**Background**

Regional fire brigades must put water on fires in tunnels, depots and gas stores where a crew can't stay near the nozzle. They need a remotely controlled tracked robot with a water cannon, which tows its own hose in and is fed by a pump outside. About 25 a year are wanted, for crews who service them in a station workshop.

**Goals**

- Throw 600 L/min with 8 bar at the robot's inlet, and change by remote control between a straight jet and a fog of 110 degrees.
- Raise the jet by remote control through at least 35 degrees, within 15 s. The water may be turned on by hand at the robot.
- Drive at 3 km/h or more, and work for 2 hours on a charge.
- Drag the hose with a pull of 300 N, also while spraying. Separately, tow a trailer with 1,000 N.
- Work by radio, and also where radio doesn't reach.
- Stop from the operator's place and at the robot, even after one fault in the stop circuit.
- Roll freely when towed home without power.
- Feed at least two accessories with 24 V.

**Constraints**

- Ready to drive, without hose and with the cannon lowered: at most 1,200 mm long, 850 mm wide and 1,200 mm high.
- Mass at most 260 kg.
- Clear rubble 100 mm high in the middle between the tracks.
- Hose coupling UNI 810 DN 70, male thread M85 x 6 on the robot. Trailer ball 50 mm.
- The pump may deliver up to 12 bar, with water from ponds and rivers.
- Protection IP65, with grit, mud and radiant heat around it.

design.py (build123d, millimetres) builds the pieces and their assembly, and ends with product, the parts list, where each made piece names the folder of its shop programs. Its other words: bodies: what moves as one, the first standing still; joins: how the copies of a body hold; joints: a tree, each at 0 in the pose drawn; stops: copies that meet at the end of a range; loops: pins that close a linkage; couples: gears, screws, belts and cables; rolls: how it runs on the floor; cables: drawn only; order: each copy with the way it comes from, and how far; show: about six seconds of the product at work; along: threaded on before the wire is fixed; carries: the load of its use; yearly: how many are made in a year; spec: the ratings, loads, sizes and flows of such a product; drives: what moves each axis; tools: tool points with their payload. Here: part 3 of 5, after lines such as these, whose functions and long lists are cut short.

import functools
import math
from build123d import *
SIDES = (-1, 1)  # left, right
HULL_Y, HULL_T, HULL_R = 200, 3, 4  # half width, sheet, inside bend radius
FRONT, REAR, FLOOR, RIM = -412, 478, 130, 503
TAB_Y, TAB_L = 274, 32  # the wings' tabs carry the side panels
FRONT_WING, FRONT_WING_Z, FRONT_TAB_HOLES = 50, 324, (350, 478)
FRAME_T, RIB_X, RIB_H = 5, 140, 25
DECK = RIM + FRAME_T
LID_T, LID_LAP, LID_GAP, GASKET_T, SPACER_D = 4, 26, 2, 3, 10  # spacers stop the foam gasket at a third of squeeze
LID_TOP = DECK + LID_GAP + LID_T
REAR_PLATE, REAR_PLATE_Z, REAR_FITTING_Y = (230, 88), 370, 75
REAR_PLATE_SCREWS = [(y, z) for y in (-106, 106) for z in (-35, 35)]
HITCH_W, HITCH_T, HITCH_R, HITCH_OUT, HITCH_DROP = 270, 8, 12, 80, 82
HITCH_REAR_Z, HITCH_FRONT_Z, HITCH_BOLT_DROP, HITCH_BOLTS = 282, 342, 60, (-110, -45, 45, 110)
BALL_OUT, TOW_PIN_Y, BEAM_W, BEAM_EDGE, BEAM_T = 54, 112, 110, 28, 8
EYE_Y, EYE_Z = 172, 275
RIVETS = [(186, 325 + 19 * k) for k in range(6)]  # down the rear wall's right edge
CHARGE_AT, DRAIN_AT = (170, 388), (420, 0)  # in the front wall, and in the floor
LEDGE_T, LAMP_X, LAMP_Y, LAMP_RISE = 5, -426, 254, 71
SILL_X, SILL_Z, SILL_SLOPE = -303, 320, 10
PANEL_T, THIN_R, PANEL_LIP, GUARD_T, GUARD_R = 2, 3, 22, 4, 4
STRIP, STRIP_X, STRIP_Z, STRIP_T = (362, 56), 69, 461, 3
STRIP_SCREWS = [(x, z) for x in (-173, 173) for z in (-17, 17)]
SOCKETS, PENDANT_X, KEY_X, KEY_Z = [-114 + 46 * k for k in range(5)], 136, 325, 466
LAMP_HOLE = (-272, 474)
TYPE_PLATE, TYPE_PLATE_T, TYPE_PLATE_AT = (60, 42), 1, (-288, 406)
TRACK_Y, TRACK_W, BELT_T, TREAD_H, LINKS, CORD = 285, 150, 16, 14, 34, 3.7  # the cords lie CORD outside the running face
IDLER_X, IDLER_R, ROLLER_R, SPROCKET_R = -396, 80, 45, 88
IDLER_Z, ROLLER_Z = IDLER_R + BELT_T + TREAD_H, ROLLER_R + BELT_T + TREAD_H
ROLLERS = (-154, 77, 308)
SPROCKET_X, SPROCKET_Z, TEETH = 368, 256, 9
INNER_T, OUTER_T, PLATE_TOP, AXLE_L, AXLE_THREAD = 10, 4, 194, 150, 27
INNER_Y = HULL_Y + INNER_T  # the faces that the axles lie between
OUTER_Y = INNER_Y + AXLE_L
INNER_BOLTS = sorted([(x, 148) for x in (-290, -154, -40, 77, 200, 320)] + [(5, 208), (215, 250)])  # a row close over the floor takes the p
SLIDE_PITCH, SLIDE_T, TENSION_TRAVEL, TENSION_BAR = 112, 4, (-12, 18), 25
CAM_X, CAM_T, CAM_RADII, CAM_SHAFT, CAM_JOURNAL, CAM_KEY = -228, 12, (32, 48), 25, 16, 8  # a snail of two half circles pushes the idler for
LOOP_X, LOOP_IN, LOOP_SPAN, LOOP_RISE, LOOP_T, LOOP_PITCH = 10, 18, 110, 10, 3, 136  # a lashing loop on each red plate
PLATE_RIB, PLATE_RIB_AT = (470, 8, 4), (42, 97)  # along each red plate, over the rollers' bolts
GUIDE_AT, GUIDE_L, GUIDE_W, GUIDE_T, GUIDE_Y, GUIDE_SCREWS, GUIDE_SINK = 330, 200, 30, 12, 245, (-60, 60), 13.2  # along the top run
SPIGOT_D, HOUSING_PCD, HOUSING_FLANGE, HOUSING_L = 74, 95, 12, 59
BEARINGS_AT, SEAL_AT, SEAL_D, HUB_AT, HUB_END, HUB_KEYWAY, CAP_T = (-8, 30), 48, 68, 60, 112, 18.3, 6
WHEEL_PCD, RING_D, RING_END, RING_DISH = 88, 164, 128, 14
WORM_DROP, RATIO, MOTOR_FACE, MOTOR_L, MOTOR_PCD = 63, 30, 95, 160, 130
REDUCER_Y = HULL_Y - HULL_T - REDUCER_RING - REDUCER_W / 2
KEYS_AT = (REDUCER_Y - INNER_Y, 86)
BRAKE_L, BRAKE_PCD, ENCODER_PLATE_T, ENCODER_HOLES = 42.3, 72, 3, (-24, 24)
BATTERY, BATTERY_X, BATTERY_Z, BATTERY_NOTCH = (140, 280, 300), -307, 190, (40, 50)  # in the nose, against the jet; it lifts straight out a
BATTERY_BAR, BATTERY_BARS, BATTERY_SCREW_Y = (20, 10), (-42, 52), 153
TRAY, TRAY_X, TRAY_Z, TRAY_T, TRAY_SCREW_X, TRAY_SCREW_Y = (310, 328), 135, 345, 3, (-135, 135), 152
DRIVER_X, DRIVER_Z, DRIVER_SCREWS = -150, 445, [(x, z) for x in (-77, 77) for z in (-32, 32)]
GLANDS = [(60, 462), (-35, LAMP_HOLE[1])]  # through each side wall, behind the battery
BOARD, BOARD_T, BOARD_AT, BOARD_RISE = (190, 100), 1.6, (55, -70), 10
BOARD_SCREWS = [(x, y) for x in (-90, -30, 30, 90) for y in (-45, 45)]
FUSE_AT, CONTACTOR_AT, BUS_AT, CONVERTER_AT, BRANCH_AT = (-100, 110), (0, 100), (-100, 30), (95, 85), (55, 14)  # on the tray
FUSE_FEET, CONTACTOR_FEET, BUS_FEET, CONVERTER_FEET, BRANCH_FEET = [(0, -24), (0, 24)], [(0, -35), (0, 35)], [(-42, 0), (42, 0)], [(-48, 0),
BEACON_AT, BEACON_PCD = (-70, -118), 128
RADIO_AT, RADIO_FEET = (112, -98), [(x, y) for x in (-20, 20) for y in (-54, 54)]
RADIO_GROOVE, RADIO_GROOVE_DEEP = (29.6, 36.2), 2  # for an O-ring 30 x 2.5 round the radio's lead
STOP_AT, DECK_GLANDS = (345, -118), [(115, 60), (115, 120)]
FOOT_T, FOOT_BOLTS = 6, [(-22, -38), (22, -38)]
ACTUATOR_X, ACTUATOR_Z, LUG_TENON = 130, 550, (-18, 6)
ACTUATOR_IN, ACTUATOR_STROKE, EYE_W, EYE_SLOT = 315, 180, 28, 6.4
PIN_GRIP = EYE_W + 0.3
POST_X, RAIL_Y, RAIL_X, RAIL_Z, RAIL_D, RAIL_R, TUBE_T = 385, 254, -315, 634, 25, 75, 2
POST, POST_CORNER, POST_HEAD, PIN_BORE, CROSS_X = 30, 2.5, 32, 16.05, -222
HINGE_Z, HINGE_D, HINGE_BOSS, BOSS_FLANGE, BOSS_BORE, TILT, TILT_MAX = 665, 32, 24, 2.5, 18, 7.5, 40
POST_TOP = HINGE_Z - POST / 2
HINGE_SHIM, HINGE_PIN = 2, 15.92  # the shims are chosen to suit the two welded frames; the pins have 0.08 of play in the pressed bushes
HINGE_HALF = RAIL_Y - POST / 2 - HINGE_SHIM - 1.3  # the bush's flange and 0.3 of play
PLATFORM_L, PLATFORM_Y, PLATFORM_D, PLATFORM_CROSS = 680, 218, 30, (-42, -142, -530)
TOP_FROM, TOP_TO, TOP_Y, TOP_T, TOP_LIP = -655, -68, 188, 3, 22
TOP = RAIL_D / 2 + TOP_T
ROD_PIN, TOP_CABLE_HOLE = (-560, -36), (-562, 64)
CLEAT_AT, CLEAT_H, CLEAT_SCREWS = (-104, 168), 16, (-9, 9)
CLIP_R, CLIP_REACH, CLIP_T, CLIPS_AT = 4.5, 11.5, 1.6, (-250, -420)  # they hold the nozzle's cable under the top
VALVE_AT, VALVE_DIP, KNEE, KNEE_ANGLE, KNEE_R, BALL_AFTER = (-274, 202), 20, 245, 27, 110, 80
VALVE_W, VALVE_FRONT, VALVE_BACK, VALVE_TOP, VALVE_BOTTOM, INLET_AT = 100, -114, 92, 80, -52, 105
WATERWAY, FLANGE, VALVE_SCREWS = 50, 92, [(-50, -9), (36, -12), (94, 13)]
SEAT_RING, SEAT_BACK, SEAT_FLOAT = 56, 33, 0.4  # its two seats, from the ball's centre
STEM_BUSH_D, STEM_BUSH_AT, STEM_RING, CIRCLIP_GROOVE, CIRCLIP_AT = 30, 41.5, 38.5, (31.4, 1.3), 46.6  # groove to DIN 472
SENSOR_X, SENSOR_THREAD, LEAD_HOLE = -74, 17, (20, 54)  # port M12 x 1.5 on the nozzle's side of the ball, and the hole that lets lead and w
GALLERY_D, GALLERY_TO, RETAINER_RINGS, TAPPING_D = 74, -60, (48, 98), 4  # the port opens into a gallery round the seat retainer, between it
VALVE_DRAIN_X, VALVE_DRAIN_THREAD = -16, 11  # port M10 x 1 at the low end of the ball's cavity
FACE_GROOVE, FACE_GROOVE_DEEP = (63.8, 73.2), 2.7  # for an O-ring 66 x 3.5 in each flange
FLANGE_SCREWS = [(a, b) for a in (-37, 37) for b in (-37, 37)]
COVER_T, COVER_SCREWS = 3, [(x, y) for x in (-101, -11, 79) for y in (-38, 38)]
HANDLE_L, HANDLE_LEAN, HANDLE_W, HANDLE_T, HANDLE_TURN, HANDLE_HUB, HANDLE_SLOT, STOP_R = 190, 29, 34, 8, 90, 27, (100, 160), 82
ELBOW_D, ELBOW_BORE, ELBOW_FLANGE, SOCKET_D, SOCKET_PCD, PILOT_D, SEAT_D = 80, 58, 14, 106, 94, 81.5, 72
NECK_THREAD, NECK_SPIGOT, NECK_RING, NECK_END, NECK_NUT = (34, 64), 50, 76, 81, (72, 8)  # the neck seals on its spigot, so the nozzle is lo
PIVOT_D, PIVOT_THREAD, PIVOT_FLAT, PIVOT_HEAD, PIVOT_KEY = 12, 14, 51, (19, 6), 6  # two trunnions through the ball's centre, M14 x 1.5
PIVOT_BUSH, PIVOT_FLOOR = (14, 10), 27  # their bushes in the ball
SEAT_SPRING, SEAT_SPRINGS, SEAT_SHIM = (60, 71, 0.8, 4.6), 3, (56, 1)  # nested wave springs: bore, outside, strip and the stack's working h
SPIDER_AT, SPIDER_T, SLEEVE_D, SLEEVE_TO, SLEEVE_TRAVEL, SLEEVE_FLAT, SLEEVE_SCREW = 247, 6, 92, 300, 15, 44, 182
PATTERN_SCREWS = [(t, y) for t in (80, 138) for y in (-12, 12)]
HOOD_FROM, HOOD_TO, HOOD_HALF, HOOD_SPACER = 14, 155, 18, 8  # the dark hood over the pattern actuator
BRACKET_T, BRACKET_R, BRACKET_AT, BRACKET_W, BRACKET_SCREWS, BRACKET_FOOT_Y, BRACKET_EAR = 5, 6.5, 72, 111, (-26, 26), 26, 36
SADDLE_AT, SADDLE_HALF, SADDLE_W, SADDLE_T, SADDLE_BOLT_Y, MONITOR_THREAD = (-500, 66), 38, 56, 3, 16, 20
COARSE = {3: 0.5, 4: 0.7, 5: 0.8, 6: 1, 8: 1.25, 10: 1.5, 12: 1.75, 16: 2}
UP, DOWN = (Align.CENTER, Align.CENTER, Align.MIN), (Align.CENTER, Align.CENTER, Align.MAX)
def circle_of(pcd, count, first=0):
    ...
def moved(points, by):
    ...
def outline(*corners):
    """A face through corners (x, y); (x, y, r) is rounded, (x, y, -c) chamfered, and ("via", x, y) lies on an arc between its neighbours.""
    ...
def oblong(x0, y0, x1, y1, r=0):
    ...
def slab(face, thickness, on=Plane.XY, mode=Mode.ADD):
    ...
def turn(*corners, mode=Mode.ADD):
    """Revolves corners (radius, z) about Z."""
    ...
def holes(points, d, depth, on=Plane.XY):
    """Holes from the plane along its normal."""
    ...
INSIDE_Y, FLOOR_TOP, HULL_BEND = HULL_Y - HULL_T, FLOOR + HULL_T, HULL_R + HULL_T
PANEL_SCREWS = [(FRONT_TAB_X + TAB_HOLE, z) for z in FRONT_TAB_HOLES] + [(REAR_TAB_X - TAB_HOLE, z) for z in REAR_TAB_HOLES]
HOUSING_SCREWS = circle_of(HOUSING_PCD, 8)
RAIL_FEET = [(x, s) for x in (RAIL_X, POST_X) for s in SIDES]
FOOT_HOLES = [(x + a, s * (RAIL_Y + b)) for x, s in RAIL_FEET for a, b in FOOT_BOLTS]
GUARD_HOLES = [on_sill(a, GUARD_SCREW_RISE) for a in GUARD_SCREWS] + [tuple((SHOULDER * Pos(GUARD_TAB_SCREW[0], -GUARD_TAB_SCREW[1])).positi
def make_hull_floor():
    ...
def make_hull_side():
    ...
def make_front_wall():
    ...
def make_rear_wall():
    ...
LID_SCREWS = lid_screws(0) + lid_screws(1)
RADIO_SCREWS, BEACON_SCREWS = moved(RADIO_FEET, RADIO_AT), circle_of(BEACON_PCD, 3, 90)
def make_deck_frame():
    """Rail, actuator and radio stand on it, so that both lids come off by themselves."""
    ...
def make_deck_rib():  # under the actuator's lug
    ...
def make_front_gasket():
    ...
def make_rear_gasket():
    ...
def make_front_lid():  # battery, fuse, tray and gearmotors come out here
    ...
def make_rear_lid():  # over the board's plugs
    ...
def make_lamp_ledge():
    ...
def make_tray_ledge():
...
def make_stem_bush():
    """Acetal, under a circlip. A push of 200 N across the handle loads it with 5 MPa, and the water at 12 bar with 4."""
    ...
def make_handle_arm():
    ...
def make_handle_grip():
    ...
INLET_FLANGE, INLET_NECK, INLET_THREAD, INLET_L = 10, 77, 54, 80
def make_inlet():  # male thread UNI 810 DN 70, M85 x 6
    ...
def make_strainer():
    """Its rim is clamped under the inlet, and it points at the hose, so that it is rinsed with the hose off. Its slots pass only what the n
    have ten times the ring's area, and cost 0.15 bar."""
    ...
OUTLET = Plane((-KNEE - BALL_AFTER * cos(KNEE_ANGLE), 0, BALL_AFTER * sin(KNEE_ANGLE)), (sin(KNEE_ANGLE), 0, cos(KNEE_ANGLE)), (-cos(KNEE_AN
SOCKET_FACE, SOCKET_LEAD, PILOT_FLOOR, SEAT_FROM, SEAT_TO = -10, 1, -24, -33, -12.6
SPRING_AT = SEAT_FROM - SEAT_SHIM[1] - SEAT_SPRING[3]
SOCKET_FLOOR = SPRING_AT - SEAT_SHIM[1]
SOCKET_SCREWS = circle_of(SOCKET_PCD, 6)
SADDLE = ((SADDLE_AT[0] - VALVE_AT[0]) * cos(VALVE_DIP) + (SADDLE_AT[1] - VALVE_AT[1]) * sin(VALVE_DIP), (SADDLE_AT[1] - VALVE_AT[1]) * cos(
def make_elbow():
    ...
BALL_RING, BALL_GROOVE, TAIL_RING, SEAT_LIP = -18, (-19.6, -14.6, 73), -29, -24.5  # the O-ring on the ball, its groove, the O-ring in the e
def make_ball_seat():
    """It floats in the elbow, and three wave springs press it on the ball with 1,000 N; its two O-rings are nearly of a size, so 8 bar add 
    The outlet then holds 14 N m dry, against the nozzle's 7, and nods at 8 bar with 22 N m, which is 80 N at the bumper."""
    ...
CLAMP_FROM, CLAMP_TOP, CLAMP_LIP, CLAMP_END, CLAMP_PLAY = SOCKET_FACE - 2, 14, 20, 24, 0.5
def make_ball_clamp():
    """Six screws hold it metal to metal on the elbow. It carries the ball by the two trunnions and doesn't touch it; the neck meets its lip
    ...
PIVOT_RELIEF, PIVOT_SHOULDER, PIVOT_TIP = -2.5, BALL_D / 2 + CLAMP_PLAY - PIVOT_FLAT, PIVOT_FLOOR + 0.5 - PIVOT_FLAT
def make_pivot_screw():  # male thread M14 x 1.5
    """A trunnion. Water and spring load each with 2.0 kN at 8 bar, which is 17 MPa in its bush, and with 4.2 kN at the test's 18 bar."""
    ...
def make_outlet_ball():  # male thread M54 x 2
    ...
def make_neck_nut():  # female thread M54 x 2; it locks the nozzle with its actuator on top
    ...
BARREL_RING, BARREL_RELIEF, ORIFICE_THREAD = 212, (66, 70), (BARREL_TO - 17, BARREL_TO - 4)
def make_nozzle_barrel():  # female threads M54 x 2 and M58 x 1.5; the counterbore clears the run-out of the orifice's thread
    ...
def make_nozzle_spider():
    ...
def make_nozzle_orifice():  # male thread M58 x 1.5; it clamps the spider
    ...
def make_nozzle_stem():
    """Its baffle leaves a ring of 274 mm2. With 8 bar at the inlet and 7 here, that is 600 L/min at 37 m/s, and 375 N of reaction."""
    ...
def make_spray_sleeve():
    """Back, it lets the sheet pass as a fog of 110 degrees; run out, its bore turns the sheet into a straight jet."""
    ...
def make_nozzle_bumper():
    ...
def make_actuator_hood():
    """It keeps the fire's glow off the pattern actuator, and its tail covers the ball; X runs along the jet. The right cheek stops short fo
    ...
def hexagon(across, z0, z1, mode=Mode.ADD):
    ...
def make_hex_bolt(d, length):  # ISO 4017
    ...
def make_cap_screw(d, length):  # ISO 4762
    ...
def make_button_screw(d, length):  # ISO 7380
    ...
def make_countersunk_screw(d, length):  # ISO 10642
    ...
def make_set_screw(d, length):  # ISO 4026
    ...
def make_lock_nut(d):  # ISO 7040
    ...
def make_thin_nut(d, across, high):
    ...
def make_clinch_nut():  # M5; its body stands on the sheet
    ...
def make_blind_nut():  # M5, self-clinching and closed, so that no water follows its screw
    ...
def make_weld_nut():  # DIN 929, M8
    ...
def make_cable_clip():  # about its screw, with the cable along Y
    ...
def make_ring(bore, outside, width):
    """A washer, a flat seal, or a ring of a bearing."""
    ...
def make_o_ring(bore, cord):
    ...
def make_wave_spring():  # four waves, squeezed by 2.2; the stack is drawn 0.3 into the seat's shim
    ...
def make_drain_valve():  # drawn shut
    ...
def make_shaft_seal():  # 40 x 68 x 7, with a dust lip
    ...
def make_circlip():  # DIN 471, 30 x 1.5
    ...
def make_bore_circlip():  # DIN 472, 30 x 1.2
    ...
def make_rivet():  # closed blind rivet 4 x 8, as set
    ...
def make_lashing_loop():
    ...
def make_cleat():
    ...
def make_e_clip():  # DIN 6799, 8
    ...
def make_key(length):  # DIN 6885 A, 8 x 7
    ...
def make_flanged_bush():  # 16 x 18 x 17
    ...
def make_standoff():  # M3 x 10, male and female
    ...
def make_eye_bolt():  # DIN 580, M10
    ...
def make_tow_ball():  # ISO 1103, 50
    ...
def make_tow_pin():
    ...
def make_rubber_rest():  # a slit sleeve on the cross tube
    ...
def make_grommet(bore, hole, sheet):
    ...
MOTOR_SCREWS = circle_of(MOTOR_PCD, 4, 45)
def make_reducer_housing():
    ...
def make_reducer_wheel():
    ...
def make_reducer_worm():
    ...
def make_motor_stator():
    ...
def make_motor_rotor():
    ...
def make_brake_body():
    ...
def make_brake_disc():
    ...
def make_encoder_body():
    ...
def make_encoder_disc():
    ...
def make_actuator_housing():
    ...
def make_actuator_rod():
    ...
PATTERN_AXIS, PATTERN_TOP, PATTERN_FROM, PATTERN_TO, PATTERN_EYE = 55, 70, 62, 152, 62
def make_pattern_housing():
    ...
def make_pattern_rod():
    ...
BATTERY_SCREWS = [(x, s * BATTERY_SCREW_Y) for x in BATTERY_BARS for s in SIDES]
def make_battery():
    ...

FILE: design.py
def footed_box(foot, body, screws):
    """A case on a flange 4 thick."""
    slab(oblong(-foot[0] / 2, -foot[1] / 2, foot[0] / 2, foot[1] / 2, 4), 4)
    slab(oblong(-body[0] / 2, -body[1] / 2, body[0] / 2, body[1] / 2, 4), body[2])
    holes(screws, 5.5, 4)


def studs(points, z, high=8):
    with Locations(*[(x, y, z) for x, y in points]):
        Cylinder(6, high, align=UP)


DRIVER_POSTS = (58, 36, 0, -34, -56)  # plus, minus, phases, sensors, CAN


def make_motor_driver():
    with BuildPart() as driver:
        footed_box((170, 84), (138, 80, 32), DRIVER_SCREWS)
        studs([(x, 0) for x in DRIVER_POSTS], 32)
    return driver.part


def make_fuse():
    with BuildPart() as fuse:
        footed_box((30, 62), (96, 30, 24), FUSE_FEET)
        studs([(-35, 0), (35, 0)], 24)
    return fuse.part


BRANCH_POSTS = [(-18, 8), (18, 8), (0, -10)]  # from the isolator, to the converter, from the charging socket


def make_branch_fuses():
    with BuildPart() as block:
        footed_box((86, 26), (56, 40, 24), BRANCH_FEET)
        studs(BRANCH_POSTS, 24)
    return block.part


def make_pressure_sensor():
    with BuildPart() as sensor:
        turn((1.5, -12), (6, -12, -1), (6, 0), (8.5, 0), (8.5, 23, -1), (0, 23), (0, -2), (1.5, -2))
        hexagon(19, 0, 8)
    return sensor.part


def make_contactor():
    with BuildPart() as contactor:
        footed_box((30, 84), (56, 56, 50), CONTACTOR_FEET)
        studs([(-14, 0), (14, 0)], 50)
    return contactor.part


def make_bus_bar():
    with BuildPart() as bus:
        footed_box((100, 26), (70, 26, 16), BUS_FEET)
        studs([(x, 0) for x in (-24, -8, 8, 24)], 16)
    return bus.part


def make_converter():
    with BuildPart() as converter:
        footed_box((110, 40), (82, 74, 32), CONVERTER_FEET)
        with Locations((0, 0, 32)):
            with GridLocations(9, 0, 8, 1):
                Box(4, 74, 12, mode=Mode.SUBTRACT)  # fins
    return converter.part


def make_radio():
    with BuildPart() as radio:
        footed_box((60, 122), (88, 92, 84), RADIO_FEET)
        slab(oblong(-46, -48, 46, 48, 5), 12, Plane.XY.offset(72))  # lid
        add(make_ring(*RADIO_GROOVE, RADIO_GROOVE_DEEP), mode=Mode.SUBTRACT)
    return radio.part


def make_radio_aerial():
    with BuildPart() as aerial:
        turn((0, 0), (24, 0), (24, 10), (20, 26, 6), (0, 26))
    return aerial.part


def make_beacon_base():
    with BuildPart() as base:
        turn((0, 0), (71, 0), (71, 4), (57, 4), (55, 46, 6), (0, 46))
        holes(BEACON_SCREWS, 5.5, 4)
    return base.part


def make_beacon_lens():
    with BuildPart() as lens:
        turn((40, 46), (43, 46), (40, 104, 22), (0, 104), (0, 101), (37, 101, 19))
    return lens.part


def make_lamp_housing():
    """A round work lamp that looks to -X, on a stalk with an M8 stud."""
    axis = Plane((0, 0, LAMP_RISE), (0, 0, 1), (-1, 0, 0))
    with BuildPart() as lamp:
        revolve(axis.location * (Plane.XZ * outline((0, -26), (22, -26, 5), (33, -4), (36, -4), (36, 26, -2), (31, 26), (31, 20), (0, 20))), Axis(axis.origin, axis.z_dir))
        turn((0, -18), (4, -18), (4, 0), (12, 0), (12, 5), (7, 8), (7, LAMP_RISE - 28), (0, LAMP_RISE - 28))
    return lamp.part


def make_lamp_lens():
    with BuildPart() as lens:
        Cylinder(31, 3, align=UP)
        with PolarLocations(17, 4):
            Cylinder(11, 6, align=UP)
    return lens.part


def panel_fitting(thread, behind, *front):
    """A part for one round hole: its face bears on z = 0, and its thread and terminals lie below."""
    turn((0, -behind), (thread / 2 - 2, -behind), (thread / 2 - 2, -16), (thread / 2, -16), (thread / 2, 0), *front)


def make_socket():
    with BuildPart() as socket:
        panel_fitting(20, 26, (16, 0), (16, 4), (13, 4), (13, 10), (15.5, 10), (15.5, 23, 3), (0, 23))
    return socket.part


def make_pendant_socket():
    with BuildPart() as socket:
        panel_fitting(25, 26, (24, 0), (24, 5), (20, 5), (20, 12), (24, 12), (24, 30, 4), (12, 30), (9, 42), (0, 42))
    return socket.part


def make_charging_socket():  # no other plug of the robot fits it, nor its plug any other socket
    with BuildPart() as socket:
        panel_fitting(25, 26, (19, 0), (19, 4), (16, 4), (16, 10), (18, 10), (18, 25, 3), (0, 25))
    return socket.part


def make_key_switch():
    with BuildPart() as switch:
        panel_fitting(20, 36, (18, 0), (18, 14, 3), (0, 14))
        with Locations((0, 0, 14)):
            Box(5, 24, 10, align=UP)
    return switch.part


def make_isolator():
    with BuildPart() as isolator:
        panel_fitting(25, 46, (17, 0), (17, 8, 2), (0, 8))
        slab(oblong(-6, -25, 6, 25, 5), 12, Plane.XY.offset(8))
    return isolator.part


def make_breather():
    with BuildPart() as breather:
        panel_fitting(20, 17, (12, 0), (12, 9, 3), (0, 9))
    return breather.part


def make_gland():
    with BuildPart() as gland:
        turn((5.5, -12), (10, -12), (10, 0), (11, 0), (11, 22, 5), (5.5, 22))
        hexagon(24, 0, 4)
        hexagon(24, 8, 16)
        holes([(0, 0)], 11, 22)
    return gland.part


def make_stop_body():
    with BuildPart() as body:
        panel_fitting(22, 44, (33, 0), (33, 6), (28, 34, 4), (11, 34), (11, 44), (0, 44))
    return body.part


def make_stop_head():
    with BuildPart() as head:
        turn((0, 44), (26, 44, 2), (26, 66, 11), (0, 66))
    return head.part


def make_rear_stop_body():
    with BuildPart() as body:
        panel_fitting(22, 47, (15, 0), (15, 11, 1.2), (9, 11), (9, 17), (0, 17))
    return body.part


def make_rear_stop_head():
    with BuildPart() as head:
        turn((0, 17), (20, 17, 1.5), (20, 34, 9), (0, 34))
    return head.part


# The hose's coupling, along the inlet

HOSE_D, HOSE_SEAL, HOSE_END = 68, 4, 203
TAIL_FROM = INLET_L + HOSE_SEAL


def make_hose_nut():  # female thread UNI 810 DN 70, M85 x 6
    z0, z1 = INLET_THREAD - 4, TAIL_FROM + 20
    with BuildPart() as nut:
        turn((42.5, z0), (50, z0, -2), (50, z0 + 14), (47.5, z0 + 14), (47.5, z0 + 20), (50, z0 + 20), (50, z0 + 34), (47.5, z0 + 36), (47.5, z1, -3), (38.3, z1), (38.3, TAIL_FROM + 8), (42.5, TAIL_FROM + 8))
        with Locations((0, 0, z0 + 7)):
            with PolarLocations(51, 2, 90):
                Box(10, 12, 14)  # lugs for the spanner
    return nut.part


def make_hose_tail():
    z = TAIL_FROM
    with BuildPart() as tail:
        turn((30, z), (42.2, z), (42.2, z + 8), (38, z + 8), (38, z + 21), (45, z + 21, 2), (44, z + 48, 4), (37.5, z + 56), (36, HOSE_END - 8), (39, HOSE_END - 6), (39, HOSE_END, 2), (HOSE_D / 2 + 0.5, HOSE_END), (HOSE_D / 2 + 0.5, HOSE_END - 30), (30, HOSE_END - 30))
    return tail.part


# Places

X, Y, Z = Vector(1, 0, 0), Vector(0, 1, 0), Vector(0, 0, 1)
FLIP = Rot(180, 0, 0)

def at(origin, way, across=X):
    """Z along the way, X across."""
    return Plane(origin, across, way).location


def outward(s, x, y, z):
    return at((x, s * y, z), s * Y)


def upright(y, x=0, z=0):
    return at((x, y, z), -Y)


def spots(place, points, z=0):
    return [place * Pos(x, y, z) for x, y in points]


def point(place, x=0, y=0, z=0):
    return [round(v, 3) for v in (place * Pos(x, y, z)).position]


def heading(place, x=0, y=0, z=0):
    return [round(v, 5) for v in (place * Pos(x, y, z)).position - place.position]


SILL = Pos(SILL_X, 0, SILL_Z) * Rot(0, -SILL_SLOPE, 0)
ON_DECK, ON_LID, ON_TRAY = Pos(0, 0, DECK), Pos(0, 0, LID_TOP), Pos(TRAY_X, 0, TRAY_Z + TRAY_T)
ON_STRIP = upright(-TAB_Y - PANEL_T, STRIP_X, STRIP_Z)
ON_KEY = upright(-TAB_Y - PANEL_T, KEY_X, KEY_Z)
ON_PLATE = at((REAR, 0, REAR_PLATE_Z), X, Y)
HITCHES = [Pos(REAR, 0, HITCH_REAR_Z), Pos(FRONT, 0, HITCH_FRONT_Z) * Rot(0, 0, 180)]
HITCH_SPOTS = [hitch * at((HITCH_T, y, -HITCH_BOLT_DROP), X, Y) for hitch in HITCHES for y in HITCH_BOLTS]
EYES = [at((REAR, s * EYE_Y, EYE_Z), X, Z) for s in SIDES]
LAMPS = [Pos(LAMP_X, s * LAMP_Y, FRONT_WING_Z + LEDGE_T) for s in SIDES]
SOCKET_SPOTS = spots(ON_STRIP, [(x, 0) for x in SOCKETS], STRIP_T)
PENDANT, ISOLATOR, REAR_STOP = ON_STRIP * Pos(PENDANT_X, 0, STRIP_T), ON_PLATE * Pos(-REAR_FITTING_Y, 0, PANEL_T), ON_PLATE * Pos(REAR_FITTING_Y, 0, PANEL_T)
CHARGING, DRAIN = at((FRONT, *CHARGE_AT), -X, Y), Pos(*DRAIN_AT, FLOOR) * FLIP
WALL_GLANDS = [outward(s, GLANDS[k][0], HULL_Y, GLANDS[k][1]) for s, k in ((-1, 0), (-1, 1), (1, 1))]
BREATHER = outward(1, GLANDS[0][0], HULL_Y, GLANDS[0][1])
DRIVERS = [at((DRIVER_X, s * INSIDE_Y, DRIVER_Z), -s * Y) for s in SIDES]
GUARD_SPOTS = [outward(s, x, HULL_Y, z) for s in SIDES for x, z in GUARD_HOLES]
DRIVER_SPOTS = [p for driver in DRIVERS for p in spots(driver, DRIVER_SCREWS)]
PANEL_SPOTS = [outward(s, x, TAB_Y, z) for s in SIDES for x, z in PANEL_SCREWS]
BEACON_SPOTS = spots(ON_LID, moved(BEACON_SCREWS, BEACON_AT))
ON_BATTERY, ON_BOARD = Pos(BATTERY_X, 0, BATTERY_Z), ON_TRAY * Pos(*BOARD_AT, BOARD_RISE)

AXLES = [outward(s, x, TRACK_Y, z) for s in SIDES for x, z in [(IDLER_X, IDLER_Z)] + [(x, ROLLER_Z) for x in ROLLERS]]  # each side's idler, then its rollers
AXLE_ENDS = [axle * end for axle in AXLES for end in (FLIP, Pos())]  # inner, outer
SLIDES = [AXLES[4 * k] * end * Pos(0, 0, AXLE_L / 2 + t) for k in range(2) for end, t in ((FLIP, INNER_T), (Pos(), OUTER_T))]
ROLLER_BOLTS = [axle * end * Pos(0, 0, AXLE_L / 2 + t) for k, axle in enumerate(AXLES) if k % 4 for end, t in ((FLIP, INNER_T), (Pos(), OUTER_T))]
INNER_SPOTS = [outward(s, x, INNER_Y, z) for s in SIDES for x, z in INNER_BOLTS]
TENSIONERS = [outward(s, CAM_X, TRACK_Y, IDLER_Z) for s in SIDES]
LOOPS = [Pos(LOOP_X, s * (OUTER_Y - LOOP_IN), PLATE_TOP + 5 + OUTER_T) for s in SIDES]
GUIDE_X, GUIDE_Z = on_top_run(GUIDE_AT + GUIDE_L / 2, -GUIDE_T)
GUIDES = [Pos(GUIDE_X, s * GUIDE_Y, GUIDE_Z) * Rot(0, -TOP_RUN, 0) for s in SIDES]
DRIVES = [outward(s, SPROCKET_X, INNER_Y, SPROCKET_Z) for s in SIDES]
REDUCERS = [upright(s * REDUCER_Y, SPROCKET_X, SPROCKET_Z) for s in SIDES]
MOTORS = [at((SPROCKET_X - MOTOR_FACE, s * REDUCER_Y, SPROCKET_Z - WORM_DROP), X, Z) for s in SIDES]
BRAKES = [at((SPROCKET_X - MOTOR_FACE - MOTOR_L, s * REDUCER_Y, SPROCKET_Z - WORM_DROP), -X, Y) for s in SIDES]
ENCODERS = [brake * Pos(0, 0, BRAKE_L + ENCODER_PLATE_T) for brake in BRAKES]

HINGE = Pos(POST_X, 0, HINGE_Z)
PLATFORM = HINGE * Rot(0, TILT, 0)
BOSSES = [PLATFORM * outward(s, 0, HINGE_HALF, 0) for s in SIDES]
VALVE = PLATFORM * Pos(VALVE_AT[0], 0, VALVE_AT[1]) * Rot(0, -VALVE_DIP, 0)
HANDLE = VALVE * Rot(0, HANDLE_LEAN, 0)
SEATS, STEMS = [VALVE * at((0, 0, 0), s * X, Z) for s in SIDES], [VALVE * outward(s, 0, 0, 0) for s in SIDES]  # front and rear; left and right
SENSOR, VALVE_DRAIN = VALVE * Pos(SENSOR_X, 0, POCKET_FLOOR), VALVE * Pos(VALVE_DRAIN_X, 0, VALVE_BOTTOM) * FLIP
INLET = VALVE * INLET_FACE.location
ELBOW_SEAT = VALVE * at((VALVE_FRONT, 0, 0), -X, Y)
NOZZLE = VALVE * OUTLET.location
NOZZLE_TOP = NOZZLE * Plane.YZ.location
ON_HOOD = NOZZLE * at((PATTERN_TOP + HOOD_SPACER, 0, 0), X, Z)
MONITOR_SPOTS = spots(PLATFORM, MONITOR_BOLTS, TOP)
CLIP_SPOTS, CLEAT_SPOTS = spots(PLATFORM, CLIP_SCREWS, TOP), spots(PLATFORM, CLEAT_HOLES, TOP)


def actuator_line(tilt):
    """From the actuator's pin on the deck to its pin on the platform."""
    return (HINGE * Rot(0, tilt, 0) * Pos(ROD_PIN[0], 0, ROD_PIN[1])).position - Vector(ACTUATOR_X, 0, ACTUATOR_Z)


ACTUATOR_L = actuator_line(TILT).length
ACTUATOR = at((ACTUATOR_X, 0, ACTUATOR_Z), actuator_line(TILT), actuator_line(TILT).cross(Y))
ROD = ACTUATOR * Pos(0, 0, ACTUATOR_L - ACTUATOR_IN)
ACTUATOR_PINS = [ACTUATOR * at((0, -EYE_W / 2, z), -Y) for z in (0, ACTUATOR_L)]


def behind(places, thickness):
    """On the far side of a sheet, facing away from it."""
    return [place * Pos(0, 0, -thickness) * FLIP for place in places]


def many(part, places):
    return [place * part for place in places]


if __name__ == "__main__":
    assembly = Compound(children=[
        Pos() * make_hull_floor(),  # Hull floor-1
        *many(make_hull_side(), [upright(-INSIDE_Y), upright(HULL_Y)]),  # Hull side
        at((FRONT, 0, 0), X, Y) * make_front_wall(),  # Front wall-1
        at((REAR, 0, 0), -X, -Y) * make_rear_wall(),  # Rear wall-1
        Pos(0, 0, RIM) * make_deck_frame(),  # Deck frame-1
        *many(make_lamp_ledge(), [Pos(0, 0, FRONT_WING_Z + LEDGE_T) * FLIP, Pos(0, 0, FRONT_WING_Z)]),  # Lamp ledge
        *many(make_tray_ledge(), [Pos(TRAY_X, 0, TRAY_Z) * FLIP, Pos(TRAY_X, 0, TRAY_Z - LEDGE_T)]),  # Tray ledge
        *many(make_battery_bar(), [ON_BATTERY * Pos(x, 0, -BATTERY_BAR[1]) * Rot(0, 0, 90) for x in BATTERY_BARS]),  # Battery bar
        *many(make_hull_beam(), [hitch * at((-HULL_T, 0, -HITCH_BOLT_DROP), -X, -s * Y) for hitch, s in zip(HITCHES, SIDES)]),  # Hull beam
        at((RIB_X, 0, RIM), X, Y) * make_deck_rib(),  # Deck rib-1
        *many(make_blind_nut(), behind(GUARD_SPOTS + DRIVER_SPOTS + spots(ON_PLATE, REAR_PLATE_SCREWS), HULL_T)),  # Wall nut
        *many(make_blind_nut(), behind(spots(ON_DECK, LID_SCREWS + RADIO_SCREWS), FRAME_T)),  # Deck nut
        *many(make_clinch_nut(), behind(PANEL_SPOTS, HULL_T)),  # Panel nut
        *many(make_weld_nut(), behind(spots(ON_DECK, FOOT_HOLES), FRAME_T)),  # Foot nut
        DRAIN * make_weld_nut(),  # Drain nut-1
        DRAIN * Pos(0, 0, 6.5) * make_ring(8.2, 14, 1),  # Drain seal-1
        DRAIN * Pos(0, 0, 7.5) * make_hex_bolt(8, 10),  # Drain screw-1
        *many(make_rivet(), [at((REAR, y, z), X, Y) for y, z in RIVETS]),  # Wall rivet
        Pos(0, -HULL_Y) * make_left_inner_plate(),  # Left inner plate-1
        Pos(0, HULL_Y) * make_right_inner_plate(),  # Right inner plate-1
        *many(make_hex_bolt(10, 30), INNER_SPOTS),  # Frame bolt
        *many(make_lock_nut(10), [p * Pos(0, 0, -INNER_T - HULL_T) * FLIP for p in INNER_SPOTS]),  # Frame nut
        *many(make_track_guide(), GUIDES),  # Track guide
        *many(make_countersunk_screw(5, 20), [guide * Pos(x, 0, GUIDE_T - 1) for guide in GUIDES for x in GUIDE_SCREWS]),  # Guide screw
        *many(make_reducer_housing(), REDUCERS),  # Reducer housing
        *many(make_reducer_wheel(), REDUCERS),  # Reducer wheel
        *many(make_reducer_worm(), MOTORS),  # Reducer worm
        *many(make_reducer_ring(), behind(DRIVES, INNER_T + HULL_T)),  # Reducer ring
        *many(make_motor_stator(), MOTORS),  # Motor stator
        *many(make_motor_rotor(), MOTORS),  # Motor rotor
        *many(make_cap_screw(8, 25), [p * FLIP for motor in MOTORS for p in spots(motor, MOTOR_SCREWS, -12)]),  # Motor screw
        *many(make_brake_body(), BRAKES),  # Brake body
        *many(make_brake_disc(), BRAKES),  # Brake disc
        *many(make_encoder_plate(), [brake * Pos(0, 0, BRAKE_L) for brake in BRAKES]),  # Encoder plate
        *many(make_cap_screw(4, 55), [p for encoder in ENCODERS for p in spots(encoder, BRAKE_SCREWS)]),  # Brake screw
        *many(make_encoder_body(), ENCODERS),  # Encoder body
        *many(make_encoder_disc(), ENCODERS),  # Encoder disc
        *many(make_cap_screw(3, 6), [encoder * Pos(x, 0, 3) for encoder in ENCODERS for x in ENCODER_HOLES]),  # Encoder screw
        *many(make_bearing_housing(), DRIVES),  # Bearing housing
        *many(make_cap_screw(8, 40), [p for drive in DRIVES for p in spots(drive, HOUSING_SCREWS, HOUSING_FLANGE)]),  # Housing screw
        *many(make_ring(40.8, 62, 16), [drive * Pos(0, 0, z) for drive in DRIVES for z in BEARINGS_AT]),  # Drive bearing outer
        *many(make_ring(30, 40.2, 16), [drive * Pos(0, 0, z) for drive in DRIVES for z in BEARINGS_AT]),  # Drive bearing inner
        *many(make_shaft_seal(), [drive * Pos(0, 0, SEAL_AT + 7) * FLIP for drive in DRIVES]),  # Shaft seal
        *many(make_output_shaft(), DRIVES),  # Output shaft
        *many(make_circlip(), [drive * Pos(0, 0, BEARINGS_AT[0] - 1.5) for drive in DRIVES]),  # Circlip
        *many(make_key(KEYS[0][1]), [drive * at((KEYS[0][0] - 4, 0, KEYS_AT[0]), X, Z) for drive in DRIVES]),  # Reducer key
        *many(make_key(KEYS[1][1]), [drive * at((KEYS[1][0] - 4, 0, KEYS_AT[1]), X, Z) for drive in DRIVES]),  # Hub key
        *many(make_hub(), DRIVES),  # Hub
        *many(make_sprocket(), DRIVES),  # Sprocket
        *many(make_wheel_ring(), DRIVES),  # Wheel ring
        *many(make_cap_screw(8, 55), [p for drive in DRIVES for p in spots(drive, circle_of(WHEEL_PCD, 6), RING_END - RING_DISH)]),  # Wheel screw
        *many(make_hub_cap(), [drive * Pos(0, 0, HUB_END) for drive in DRIVES]),  # Hub cap
        *many(make_hex_bolt(10, 25), [drive * Pos(0, 0, HUB_END + CAP_T) for drive in DRIVES]),  # Hub bolt
        *many(make_idler(), AXLES[::4]),  # Idler
        *many(make_roller(), AXLES[1:4] + AXLES[5:]),  # Roller
        *many(make_axle(), AXLES),  # Axle
        *many(make_ring(29.2, 47, 14), [end * Pos(0, 0, SEAT) for end in AXLE_ENDS]),  # Wheel bearing outer
        *many(make_ring(20, 28.6, 14), [end * Pos(0, 0, SEAT) for end in AXLE_ENDS]),  # Wheel bearing inner
        *many(make_axle_spacer(), [end * Pos(0, 0, SEAT + 14) for end in AXLE_ENDS]),  # Axle spacer
        *many(make_ring(10.5, 20, 2), ROLLER_BOLTS),  # Axle washer
        *many(make_hex_bolt(10, 30), [p * Pos(0, 0, 2) for p in ROLLER_BOLTS]),  # Axle bolt
        *many(make_slide_plate(), SLIDES),  # Slide plate
        *many(make_hex_bolt(10, 30), [slide * Pos(x, 0, SLIDE_T) for slide in SLIDES for x in (0, SLIDE_PITCH)]),  # Slide bolt
        *many(make_tension_bar(), [axle * Pos(SLIDE_PITCH, 0) for axle in AXLES[::4]]),  # Tension bar
        *many(make_tension_shaft(), TENSIONERS),  # Tension shaft
        *many(make_tension_cam(), [upright(s * TRACK_Y + CAM_T / 2, CAM_X, IDLER_Z) * Rot(0, 0, CAM_SET) for s in SIDES]),  # Tension cam
        *many(make_ring(17, 30, 3), [p * Pos(0, 0, AXLE_L / 2 + OUTER_T) for p in TENSIONERS]),  # Tension washer
        *many(make_thin_nut(16, 24, 8), [p * Pos(0, 0, AXLE_L / 2 + OUTER_T + 3) for p in TENSIONERS]),  # Tension nut
        *many(make_track(), [upright(s * TRACK_Y) for s in SIDES]),  # Track
        Pos(0, -OUTER_Y) * make_left_track_plate(),  # Left track plate-1
        Pos(0, OUTER_Y) * make_right_track_plate(),  # Right track plate-1
        *many(make_plate_rib(), [outward(s, PLATE_RIB_AT[0], OUTER_Y + OUTER_T, PLATE_RIB_AT[1]) for s in SIDES]),  # Plate rib
        *many(make_lashing_loop(), LOOPS),  # Lashing loop
        *many(make_button_screw(5, 8), [loop * Pos(s * LOOP_PITCH / 2, 0, LOOP_T) for loop in LOOPS for s in SIDES]),  # Loop screw
        SILL * make_left_mudguard(),  # Left mudguard-1
        SILL * make_right_mudguard(),  # Right mudguard-1
        *many(make_button_screw(5, 12), [p * Pos(0, 0, GUARD_T) for p in GUARD_SPOTS]),  # Mudguard screw
        *many(make_hitch(), HITCHES),  # Hitch
        *many(make_hex_bolt(10, 35), HITCH_SPOTS),  # Hitch bolt
        *many(make_lock_nut(10), [p * Pos(0, 0, -HITCH_T - HULL_T - BEAM_T) * FLIP for p in HITCH_SPOTS]),  # Hitch nut
        HITCHES[0] * Pos(BALL_OUT, 0) * make_tow_ball(),  # Tow ball-1
        HITCHES[0] * Pos(BALL_OUT, 0, -HITCH_T) * FLIP * make_lock_nut(16),  # Tow ball nut-1
        HITCHES[0] * Pos(BALL_OUT, -TOW_PIN_Y) * make_tow_pin(),  # Tow pin-1
        HITCHES[0] * Pos(BALL_OUT, -TOW_PIN_Y, -HITCH_T) * FLIP * make_lock_nut(12),  # Tow pin nut-1
        *many(make_eye_bolt(), EYES),  # Eye bolt
        *many(make_lock_nut(10), [p * Pos(0, 0, -HULL_T) * FLIP for p in EYES]),  # Eye nut
        ON_BATTERY * make_battery(),  # Battery-1
        *many(make_cap_screw(8, 16), spots(ON_BATTERY, BATTERY_SCREWS, 4)),  # Battery screw
        ON_TRAY * Pos(0, 0, -TRAY_T) * make_tray(),  # Tray-1
        *many(make_clinch_nut(), behind(spots(ON_TRAY, TRAY_UNIT_SCREWS), TRAY_T)),  # Tray nut
        *many(make_button_screw(5, 8), spots(ON_TRAY, [(x, s * TRAY_SCREW_Y) for x in TRAY_SCREW_X for s in SIDES])),  # Tray screw
        ON_TRAY * Pos(*FUSE_AT) * make_fuse(),  # Main fuse-1
        ON_TRAY * Pos(*CONTACTOR_AT) * make_contactor(),  # Contactor-1
        ON_TRAY * Pos(*BUS_AT) * make_bus_bar(),  # Minus bar-1
        ON_TRAY * Pos(*CONVERTER_AT) * make_converter(),  # Converter-1
        ON_TRAY * Pos(*BRANCH_AT) * make_branch_fuses(),  # Branch fuses-1
        *many(make_button_screw(5, 10), spots(ON_TRAY, TRAY_UNIT_SCREWS, 4)),  # Unit screw
        *many(make_standoff(), spots(ON_BOARD, BOARD_SCREWS, -BOARD_RISE)),  # Standoff
        ON_BOARD * make_control_board(),  # Control board-1
        *many(make_cap_screw(3, 6), spots(ON_BOARD, BOARD_SCREWS, BOARD_T)),  # Board screw
        *many(make_motor_driver(), DRIVERS),  # Motor driver
        *many(make_button_screw(5, 12), [p * Pos(0, 0, 4) for p in DRIVER_SPOTS]),  # Driver screw
        *many(make_gland(), WALL_GLANDS + spots(ON_DECK, DECK_GLANDS)),  # Gland
        BREATHER * make_breather(),  # Breather-1
        *many(make_thin_nut(20, 26, 5), behind(WALL_GLANDS, HULL_T) + behind(spots(ON_DECK, DECK_GLANDS), FRAME_T) + behind([BREATHER], HULL_T)),  # Gland nut
        ON_PLATE * make_rear_plate(),  # Rear plate-1
        *many(make_button_screw(5, 10), spots(ON_PLATE, REAR_PLATE_SCREWS, PANEL_T)),  # Rear plate screw
        ISOLATOR * make_isolator(),  # Isolator-1
        REAR_STOP * make_rear_stop_body(),  # Rear stop button body-1
        REAR_STOP * make_rear_stop_head(),  # Rear stop button head-1
        CHARGING * make_charging_socket(),  # Charging socket-1
        Pos(0, -TAB_Y - PANEL_T) * make_left_panel(),  # Left panel-1
        Pos(0, TAB_Y + PANEL_T) * make_right_panel(),  # Right panel-1
        *many(make_button_screw(5, 8), [p * Pos(0, 0, PANEL_T) for p in PANEL_SPOTS]),  # Panel screw
        upright(-TAB_Y - PANEL_T, *TYPE_PLATE_AT) * make_type_plate(),  # Type plate-1
        *many(make_grommet(6.4, 9.5, PANEL_T), [outward(s, LAMP_HOLE[0], TAB_Y + PANEL_T, LAMP_HOLE[1]) for s in SIDES]),  # Grommet
        ON_STRIP * make_socket_strip(),  # Socket strip-1
        *many(make_button_screw(4, 12), spots(ON_STRIP, STRIP_SCREWS, STRIP_T)),  # Strip screw
        *many(make_lock_nut(4), [p * FLIP for p in spots(ON_STRIP, STRIP_SCREWS, -PANEL_T)]),  # Strip nut
        *many(make_socket(), SOCKET_SPOTS),  # Socket
        PENDANT * make_pendant_socket(),  # Pendant socket-1
        ON_KEY * make_key_switch(),  # Key switch-1
        *many(make_thin_nut(20, 26, 5), behind(SOCKET_SPOTS, STRIP_T) + behind([ON_KEY], PANEL_T)),  # Socket nut
        *many(make_thin_nut(25, 30, 5), behind([PENDANT], STRIP_T) + behind([ISOLATOR], PANEL_T + HULL_T) + behind([CHARGING], HULL_T)),  # Large panel nut
        *many(make_lamp_housing(), LAMPS),  # Lamp housing
        *many(make_lamp_lens(), [lamp * at((-20, 0, LAMP_RISE), -X, Z) for lamp in LAMPS]),  # Lamp lens
        *many(make_lock_nut(8), [lamp * Pos(0, 0, -LEDGE_T) * FLIP for lamp in LAMPS]),  # Lamp nut
        ON_DECK * make_front_gasket(),  # Front gasket-1
        ON_DECK * make_rear_gasket(),  # Rear gasket-1
        *many(make_ring(5.3, SPACER_D, LID_GAP), spots(ON_DECK, LID_SCREWS)),  # Lid spacer
        ON_LID * Pos(0, 0, -LID_T) * make_front_lid(),  # Front lid-1
        ON_LID * Pos(0, 0, -LID_T) * make_rear_lid(),  # Rear lid-1
        *many(make_button_screw(5, 16), spots(ON_LID, LID_SCREWS)),  # Lid screw
        ON_LID * Pos(*BEACON_AT) * make_beacon_base(),  # Beacon base-1
        ON_LID * Pos(*BEACON_AT) * make_beacon_lens(),  # Beacon lens-1
        *many(make_blind_nut(), behind(BEACON_SPOTS, LID_T)),  # Beacon nut
        *many(make_button_screw(5, 12), [p * Pos(0, 0, 4) for p in BEACON_SPOTS]),  # Beacon screw
        ON_DECK * Pos(*RADIO_AT, RADIO_GROOVE_DEEP / 2) * make_o_ring(30, 2.5),  # Radio O-ring-1
        ON_DECK * Pos(*RADIO_AT) * make_radio(),  # Radio-1
        ON_DECK * Pos(*RADIO_AT) * at((44, 0, 42), X, Y) * make_radio_aerial(),  # Radio aerial-1
        *many(make_button_screw(5, 14), spots(ON_DECK, RADIO_SCREWS, 4)),  # Radio screw
        ON_LID * Pos(*STOP_AT) * make_stop_body(),  # Stop button body-1
        ON_LID * Pos(*STOP_AT) * make_stop_head(),  # Stop button head-1
        *many(make_thin_nut(22, 27, 6), behind([ON_LID * Pos(*STOP_AT)], LID_T) + behind([REAR_STOP], PANEL_T + HULL_T)),  # Stop button nut
        *many(make_rail_foot(), [ON_DECK * Pos(x, s * RAIL_Y) * Rot(0, 0, 90 - 90 * s) for x, s in RAIL_FEET]),  # Rail foot
        *many(make_cap_screw(8, 20), spots(ON_DECK, FOOT_HOLES, FOOT_T)),  # Foot screw
        *many(make_side_rail(), [ON_DECK * Pos(RAIL_X, s * RAIL_Y, FOOT_T) for s in SIDES]),  # Side rail
        *many(make_post(), [ON_DECK * Pos(POST_X, s * RAIL_Y, FOOT_T) for s in SIDES]),  # Post
        *many(make_post_head(), [Pos(POST_X, s * RAIL_Y, POST_TOP) for s in SIDES]),  # Post head
        at((POST_X, 0, RAIL_Z), X, Y) * make_rear_cross_tube(),  # Rear cross tube-1
        at((CROSS_X, 0, RAIL_Z), X, Y) * make_front_cross_tube(),  # Front cross tube-1
        *many(make_rubber_rest(), [upright(s * PLATFORM_Y, CROSS_X, RAIL_Z) for s in SIDES]),  # Rubber rest
        *many(make_hinge_pin(), [outward(s, POST_X, RAIL_Y + POST / 2, HINGE_Z) for s in SIDES]),  # Hinge pin
        *many(make_set_screw(6, 8), [Pos(POST_X, s * RAIL_Y, HINGE_Z + HINGE_PIN / 2 + 8) for s in SIDES]),  # Pin screw
        *many(make_ring(16, 22, HINGE_SHIM), [boss * Pos(0, 0, 1.3) for boss in BOSSES]),  # Hinge shim
        upright(FOOT_T / 2, ACTUATOR_X, ACTUATOR_Z) * make_actuator_lug(),  # Actuator lug-1
        ACTUATOR * make_actuator_housing(),  # Actuator housing-1
        ROD * make_actuator_rod(),  # Actuator rod-1
        *many(make_actuator_pin(), ACTUATOR_PINS),  # Actuator pin
        *many(make_e_clip(), [p * Pos(0, 0, -PIN_GRIP - 1.05) for p in ACTUATOR_PINS]),  # Pin clip
        PLATFORM * at((0, 0, 0), X, Y) * make_hinge_tube(),  # Hinge tube-1
        *many(make_hinge_boss(), BOSSES),  # Hinge boss
        *many(make_flanged_bush(), BOSSES),  # Hinge bush
        *many(make_platform_side(), [PLATFORM * at((0, s * PLATFORM_Y, 0), s * Y, -X) for s in SIDES]),  # Platform side
        PLATFORM * at((-PLATFORM_L, 0, 0), -X, Y) * make_platform_front(),  # Platform front-1
        *many(make_platform_cross_tube(), [PLATFORM * at((x, 0, 0), X, Y) for x in PLATFORM_CROSS]),  # Platform cross tube
        PLATFORM * Pos(0, 0, TOP - TOP_T) * make_platform_top(),  # Platform top-1
        PLATFORM * Pos(*TOP_CABLE_HOLE, TOP) * make_grommet(10, 14, TOP_T),  # Top grommet-1
        *many(make_cable_clip(), [p * Rot(0, 0, -90) for p in behind(CLIP_SPOTS, TOP_T)]),  # Cable clip
        *many(make_button_screw(5, 12), CLIP_SPOTS),  # Clip screw
        *many(make_lock_nut(5), behind(CLIP_SPOTS, TOP_T + CLIP_T)),  # Clip nut
        *many(make_cleat(), [PLATFORM * Pos(CLEAT_AT[0], s * CLEAT_AT[1], TOP) for s in SIDES]),  # Cleat
        *many(make_button_screw(4, 25), [p * Pos(0, 0, CLEAT_H) for p in CLEAT_SPOTS]),  # Cleat screw
        *many(make_lock_nut(4), behind(CLEAT_SPOTS, TOP_T)),  # Cleat nut
        PLATFORM * upright(FOOT_T / 2) * make_platform_lug(),  # Platform lug-1
        VALVE * make_rear_bracket(),  # Rear bracket-1
        PLATFORM * Pos(SADDLE_AT[0], 0, TOP) * make_front_bracket(),  # Front bracket-1

        *many(make_hex_bolt(8, 20), [p * Pos(0, 0, t) for p, t in zip(MONITOR_SPOTS, (BRACKET_T, BRACKET_T, SADDLE_T, SADDLE_T))]),  # Bracket bolt
        *many(make_lock_nut(8), [p * Pos(0, 0, -TOP_T) * FLIP for p in MONITOR_SPOTS]),  # Bracket nut
        *many(make_hex_bolt(8, 20), [VALVE * Pos(VALVE_SEAT_X, y, VALVE_BOTTOM - BRACKET_T) * FLIP for y in BRACKET_SCREWS] + [VALVE * outward(s, SADDLE[0], SADDLE_HALF + 0.2 + SADDLE_T, SADDLE[1]) for s in SIDES]),  # Monitor bolt
        VALVE * make_valve_body(),  # Valve body-1
        VALVE * Pos(0, 0, VALVE_TOP) * make_valve_cover(),  # Valve cover-1
        *many(make_button_screw(4, 10), spots(VALVE, COVER_SCREWS, VALVE_TOP + COVER_T)),  # Cover screw
        *many(make_button_screw(5, 6), [VALVE * outward(s, x, VALVE_W / 2, z) for s in SIDES for x, z in VALVE_SCREWS]),  # Valve screw
        SENSOR * make_ring(12.2, 18, 1.5),  # Sensor seal-1
        SENSOR * Pos(0, 0, 1.5) * make_pressure_sensor(),  # Pressure sensor-1
        VALVE_DRAIN * make_ring(10.2, 14, 1),  # Drain valve seal-1
        VALVE_DRAIN * Pos(0, 0, 1) * make_drain_valve(),  # Drain valve-1
        *many(make_valve_seat(), SEATS),  # Valve seat
        *many(make_o_ring(50, 2.5), [seat * Pos(0, 0, SEAT_BACK + SEAT_FLOAT - 1) for seat in SEATS]),  # Seat O-ring
        SEATS[0] * make_seat_retainer(),  # Seat retainer-1
        SEATS[0] * Pos(0, 0, RETAINER_RINGS[0]) * make_o_ring(66, 3.5),  # Retainer O-ring-1
        SEATS[0] * Pos(0, 0, RETAINER_RINGS[1]) * make_o_ring(68, 3.5),  # Gallery O-ring-1
        SEATS[1] * make_valve_plug(),  # Valve plug-1
        *many(make_valve_stem(), STEMS),  # Valve stem
        *many(make_o_ring(18, 2), [stem * Pos(0, 0, STEM_RING) for stem in STEMS]),  # Stem O-ring
        *many(make_stem_bush(), STEMS),  # Stem bush
        *many(make_bore_circlip(), [stem * Pos(0, 0, CIRCLIP_AT + 0.1) for stem in STEMS]),  # Stem circlip
        *many(make_handle_arm(), [HANDLE * upright(y) for y in (-PLUG_HALF, PLUG_HALF + HANDLE_T)]),  # Handle arm
        HANDLE * upright(0, 0, HANDLE_L) * make_handle_grip(),  # Handle grip-1
        *many(make_ring(6.4, 25, 1.5), [stem * Pos(0, 0, PLUG_HALF + HANDLE_T) for stem in STEMS]),  # Handle washer
        *many(make_button_screw(6, 12), [stem * Pos(0, 0, PLUG_HALF + HANDLE_T + 1.5) for stem in STEMS]),  # Handle screw
        *many(make_button_screw(8, 25), [HANDLE * outward(s, 0, PLUG_HALF + HANDLE_T, HANDLE_L) for s in SIDES]),  # Grip screw
        *many(make_cap_screw(6, 10), [VALVE * outward(s, x, VALVE_W / 2, z) for s in SIDES for x, z in HANDLE_STOPS]),  # Stop screw
        *many(make_o_ring(66, 3.5), [face * Pos(0, 0, FACE_GROOVE_DEEP / 2) for face in (INLET, ELBOW_SEAT)]),  # Flange O-ring
        INLET * make_strainer(),  # Strainer-1
        INLET * make_inlet(),  # Inlet-1
        *many(make_cap_screw(6, 20), spots(INLET, FLANGE_SCREWS, INLET_FLANGE)),  # Inlet screw
        INLET * Pos(0, 0, INLET_L - 0.5) * make_ring(64, 84, HOSE_SEAL + 1),  # Hose seal-1
        INLET * make_hose_nut(),  # Hose nut-1
        INLET * make_hose_tail(),  # Hose tail-1
        VALVE * make_elbow(),  # Elbow-1
        *many(make_cap_screw(6, 25), spots(ELBOW_SEAT, FLANGE_SCREWS, ELBOW_FLANGE + 0.5)),  # Elbow screw
        *many(make_ring(SEAT_SHIM[0], SEAT_D - 0.2, SEAT_SHIM[1]), [NOZZLE * Pos(0, 0, z) for z in (SOCKET_FLOOR, SEAT_FROM - SEAT_SHIM[1])]),  # Spring shim
        *many(make_wave_spring(), [NOZZLE * Pos(0, 0, SPRING_AT + k * SEAT_SPRING[2]) for k in range(SEAT_SPRINGS)]),  # Wave spring
        NOZZLE * make_ball_seat(),  # Ball seat-1
        NOZZLE * Pos(0, 0, TAIL_RING) * make_o_ring(68, 2),  # Socket O-ring-1
        NOZZLE * Pos(0, 0, BALL_RING) * make_o_ring(66, 3.5),  # Ball O-ring-1
        NOZZLE * make_ball_clamp(),  # Ball clamp-1
        *many(make_cap_screw(5, 35), spots(NOZZLE, SOCKET_SCREWS, CLAMP_TOP)),  # Clamp screw
        *many(make_pivot_screw(), [NOZZLE * outward(s, 0, PIVOT_FLAT, 0) for s in SIDES]),  # Pivot screw
        *many(make_ring(PIVOT_D + 0.04, PIVOT_BUSH[0] + 0.04, PIVOT_BUSH[1]), [NOZZLE * outward(s, 0, PIVOT_FLOOR, 0) for s in SIDES]),  # Pivot bush
        NOZZLE * make_outlet_ball(),  # Outlet ball-1
        NOZZLE * Pos(0, 0, NECK_RING) * make_o_ring(46, 2),  # Neck O-ring-1
        NOZZLE * make_neck_nut(),  # Neck nut-1
        NOZZLE * make_nozzle_barrel(),  # Nozzle barrel-1
        NOZZLE * Pos(0, 0, BARREL_RING) * make_o_ring(64, 3.5),  # Sleeve O-ring-1
        NOZZLE * Pos(0, 0, SPIDER_AT) * make_nozzle_spider(),  # Nozzle spider-1
        NOZZLE * make_nozzle_orifice(),  # Nozzle orifice-1
        NOZZLE * make_nozzle_stem(),  # Nozzle stem-1
        NOZZLE * Pos(0, 0, SPIDER_AT) * FLIP * make_lock_nut(10),  # Stem nut-1
        NOZZLE * make_spray_sleeve(),  # Spray sleeve-1
        NOZZLE * make_nozzle_bumper(),  # Nozzle bumper-1
        NOZZLE * make_pattern_housing(),  # Pattern actuator housing-1
        NOZZLE * make_pattern_rod(),  # Pattern actuator rod-1
        *many(make_ring(4.3, 8, HOOD_SPACER), spots(ON_HOOD, PATTERN_SCREWS, -HOOD_SPACER)),  # Hood spacer
        ON_HOOD * make_actuator_hood(),  # Actuator hood-1
        *many(make_cap_screw(4, 50), spots(ON_HOOD, PATTERN_SCREWS, PANEL_T)),  # Pattern screw
        NOZZLE_TOP * Pos(0, SLEEVE_SCREW, PATTERN_EYE) * make_cap_screw(6, 25),  # Sleeve screw-1
    ])


def made(name, material, finish, **more):
    return {name: {"folder": name.lower().replace(" ", "_"), "material": material, "finish": finish, **more}}


def bought(name, what, material, finish, grams, *threads, **more):
    return {name: {"bought": what, "material": material, "finish": finish, "grams": grams, **({"threads": list(threads)} if threads else {}), **more}}


def standard(what, *names, finish="stainless steel"):
    return {name: {"bought": what, "finish": finish} for name in names}


def thread(male, d, z0, z1, pitch=None, place=Pos()):
    return {"male": male, "d": d, "pitch": pitch or COARSE[d], "from": point(place, z=z0), "to": point(place, z=z1)}


def copies(name, *numbers):
    """Names of copies: the numbers given, or runs of them as (first, last)."""
    return [f"{name}-{n}" for k in numbers for n in (range(k[0], k[1] + 1) if isinstance(k, tuple) else [k])]


def share(name, k, count=1):
    """The k-th lot of so many copies."""
    return copies(name, (k * count + 1, (k + 1) * count))


def firsts(*names):
    return [f"{name}-1" for name in names]


STEEL, STAINLESS, SHEET_ALU, BAR_ALU = "mild steel S235", "stainless steel 304", "aluminium 5052-H32", "aluminium 6061-T6"
RED, WHITE, BLACK, BLUE, LIME = "#a81c26 paint", "#e8e8ec paint", "#202224 paint", "#25468f paint", "#c4dc28 paint"
BRIGHT, ZINC, YELLOW_ZINC, BLACK_ZINC, DARK, GREY = "polished stainless steel", "zinc steel", "#c4a868 zinc plated steel", "black zinc steel", "#1c1e21 anodised aluminium", "#74787a anodised aluminium"
REDUCER = "worm gearbox reducer NMRV 063, 30:1, 120 N m, hollow shaft 25"
MOTOR = "brushless motor 48 V 1 kW 3000 rpm, 3.2 N m, with Hall sensors and thermistor"
BRAKE = "spring-applied brake 4 N m, 24 V 20 W, bore 14, 87 x 42.3, flange"
ENCODER = "kit encoder 38, bore 8, 1024 steps, 5 V"
TILT_ACTUATOR = f"electric linear actuator 24 V, 3000 N, 15 mm/s, stroke {ACTUATOR_STROKE}, self-locking, with hand drive, potentiometer and end switches, IP66"
PATTERN_ACTUATOR = "electric linear actuator 24 V, 400 N, 6 mm/s, stroke 15, self-locking, with end switches, IP67"
STOP_BUTTON, REAR_STOP_BUTTON = "emergency stop button 22 mm on a raised base, 2 NC, 10 A, IP67", "emergency stop button 22 mm, 40 mm head, twist release, 2 NC, 10 A, IP67"
RECEIVER = "radio control receiver 2.4 GHz, 24 V 3 W, CAN with terminator, cable link for a pendant, two stop relays, base seal, IP67"
COUPLING, WHEEL_BEARING = "fire hose coupling UNI 70, female, with bound tail", "ball bearing 6204-2RS C3, 20 x 47 x 14, sealed on both sides"
PANEL_THREAD = {d: thread(True, d, -16, 0, 1.5) for d in (20, 22, 25)}

PIECES = {
    **{k: v for n in ("Hull floor", "Hull side", "Front wall", "Rear wall", "Deck frame", "Lamp ledge", "Tray ledge", "Battery bar", "Hull beam", "Deck rib", "Actuator lug", "Left track plate", "Right track plate") for k, v in made(n, STEEL, RED).items()},
    **{k: v for n in ("Hitch", "Hub cap") for k, v in made(n, STEEL, BLACK).items()},
    **{k: v for n in ("Slide plate", "Tension bar") for k, v in made(n, STEEL, YELLOW_ZINC).items()},
    **made("Tension cam", STEEL, BLACK_ZINC), **made("Tension shaft", STEEL, BLACK_ZINC, threads=[thread(True, CAM_JOURNAL, AXLE_L / 2 + 3.5, CAM_END)]),
    **{k: v for n in ("Socket strip", "Rail foot", "Side rail", "Post", "Post head", "Rear cross tube", "Front cross tube", "Hinge pin", "Hinge tube", "Hinge boss", "Platform side", "Platform front",
                      "Platform cross tube", "Platform top", "Platform lug", "Rear bracket", "Front bracket", "Valve stem", "Nozzle spider", "Nozzle stem") for k, v in made(n, STAINLESS, BRIGHT).items()},
    **{k: v for n in ("Left panel", "Right panel") for k, v in made(n, SHEET_ALU, WHITE).items()},
    **{k: v for n in ("Left mudguard", "Right mudguard", "Left inner plate", "Right inner plate") for k, v in made(n, SHEET_ALU, BLACK).items()},
    **{k: v for n in ("Tray", "Encoder plate", "Reducer ring") for k, v in made(n, SHEET_ALU, "aluminium").items()},
    **{k: v for n in ("Front gasket", "Rear gasket") for k, v in made(n, "foam", "black foam").items()},  # closed-cell EPDM
    **{k: v for n in ("Bearing housing", "Sprocket", "Roller", "Axle spacer", "Handle arm", "Handle grip") for k, v in made(n, BAR_ALU, DARK).items()},
    **made("Ball clamp", BAR_ALU, DARK, threads=[thread(False, PIVOT_THREAD, PIVOT_SHOULDER, 0, 1.5, outward(s, 0, PIVOT_FLAT, 0)) for s in SIDES]),
    **made("Front lid", SHEET_ALU, RED), **made("Rear lid", SHEET_ALU, RED), **made("Type plate", SHEET_ALU, GREY), **made("Rear plate", "brass C260", "brass"),
    **made("Track guide", "HDPE", "black plastic"), **made("Idler", BAR_ALU, GREY),
    **made("Axle", "steel C45", ZINC), **made("Actuator pin", "steel C45", ZINC), **made("Output shaft", "stainless steel 420", "stainless steel"), **made("Hub", "steel C45", BLACK_ZINC), **made("Wheel ring", BAR_ALU, LIME),
    **made("Control board", "FR4", "green"),
    **made("Valve body", BAR_ALU, BLUE), **made("Valve cover", SHEET_ALU, BLUE), **made("Elbow", "aluminium A356", BLUE),
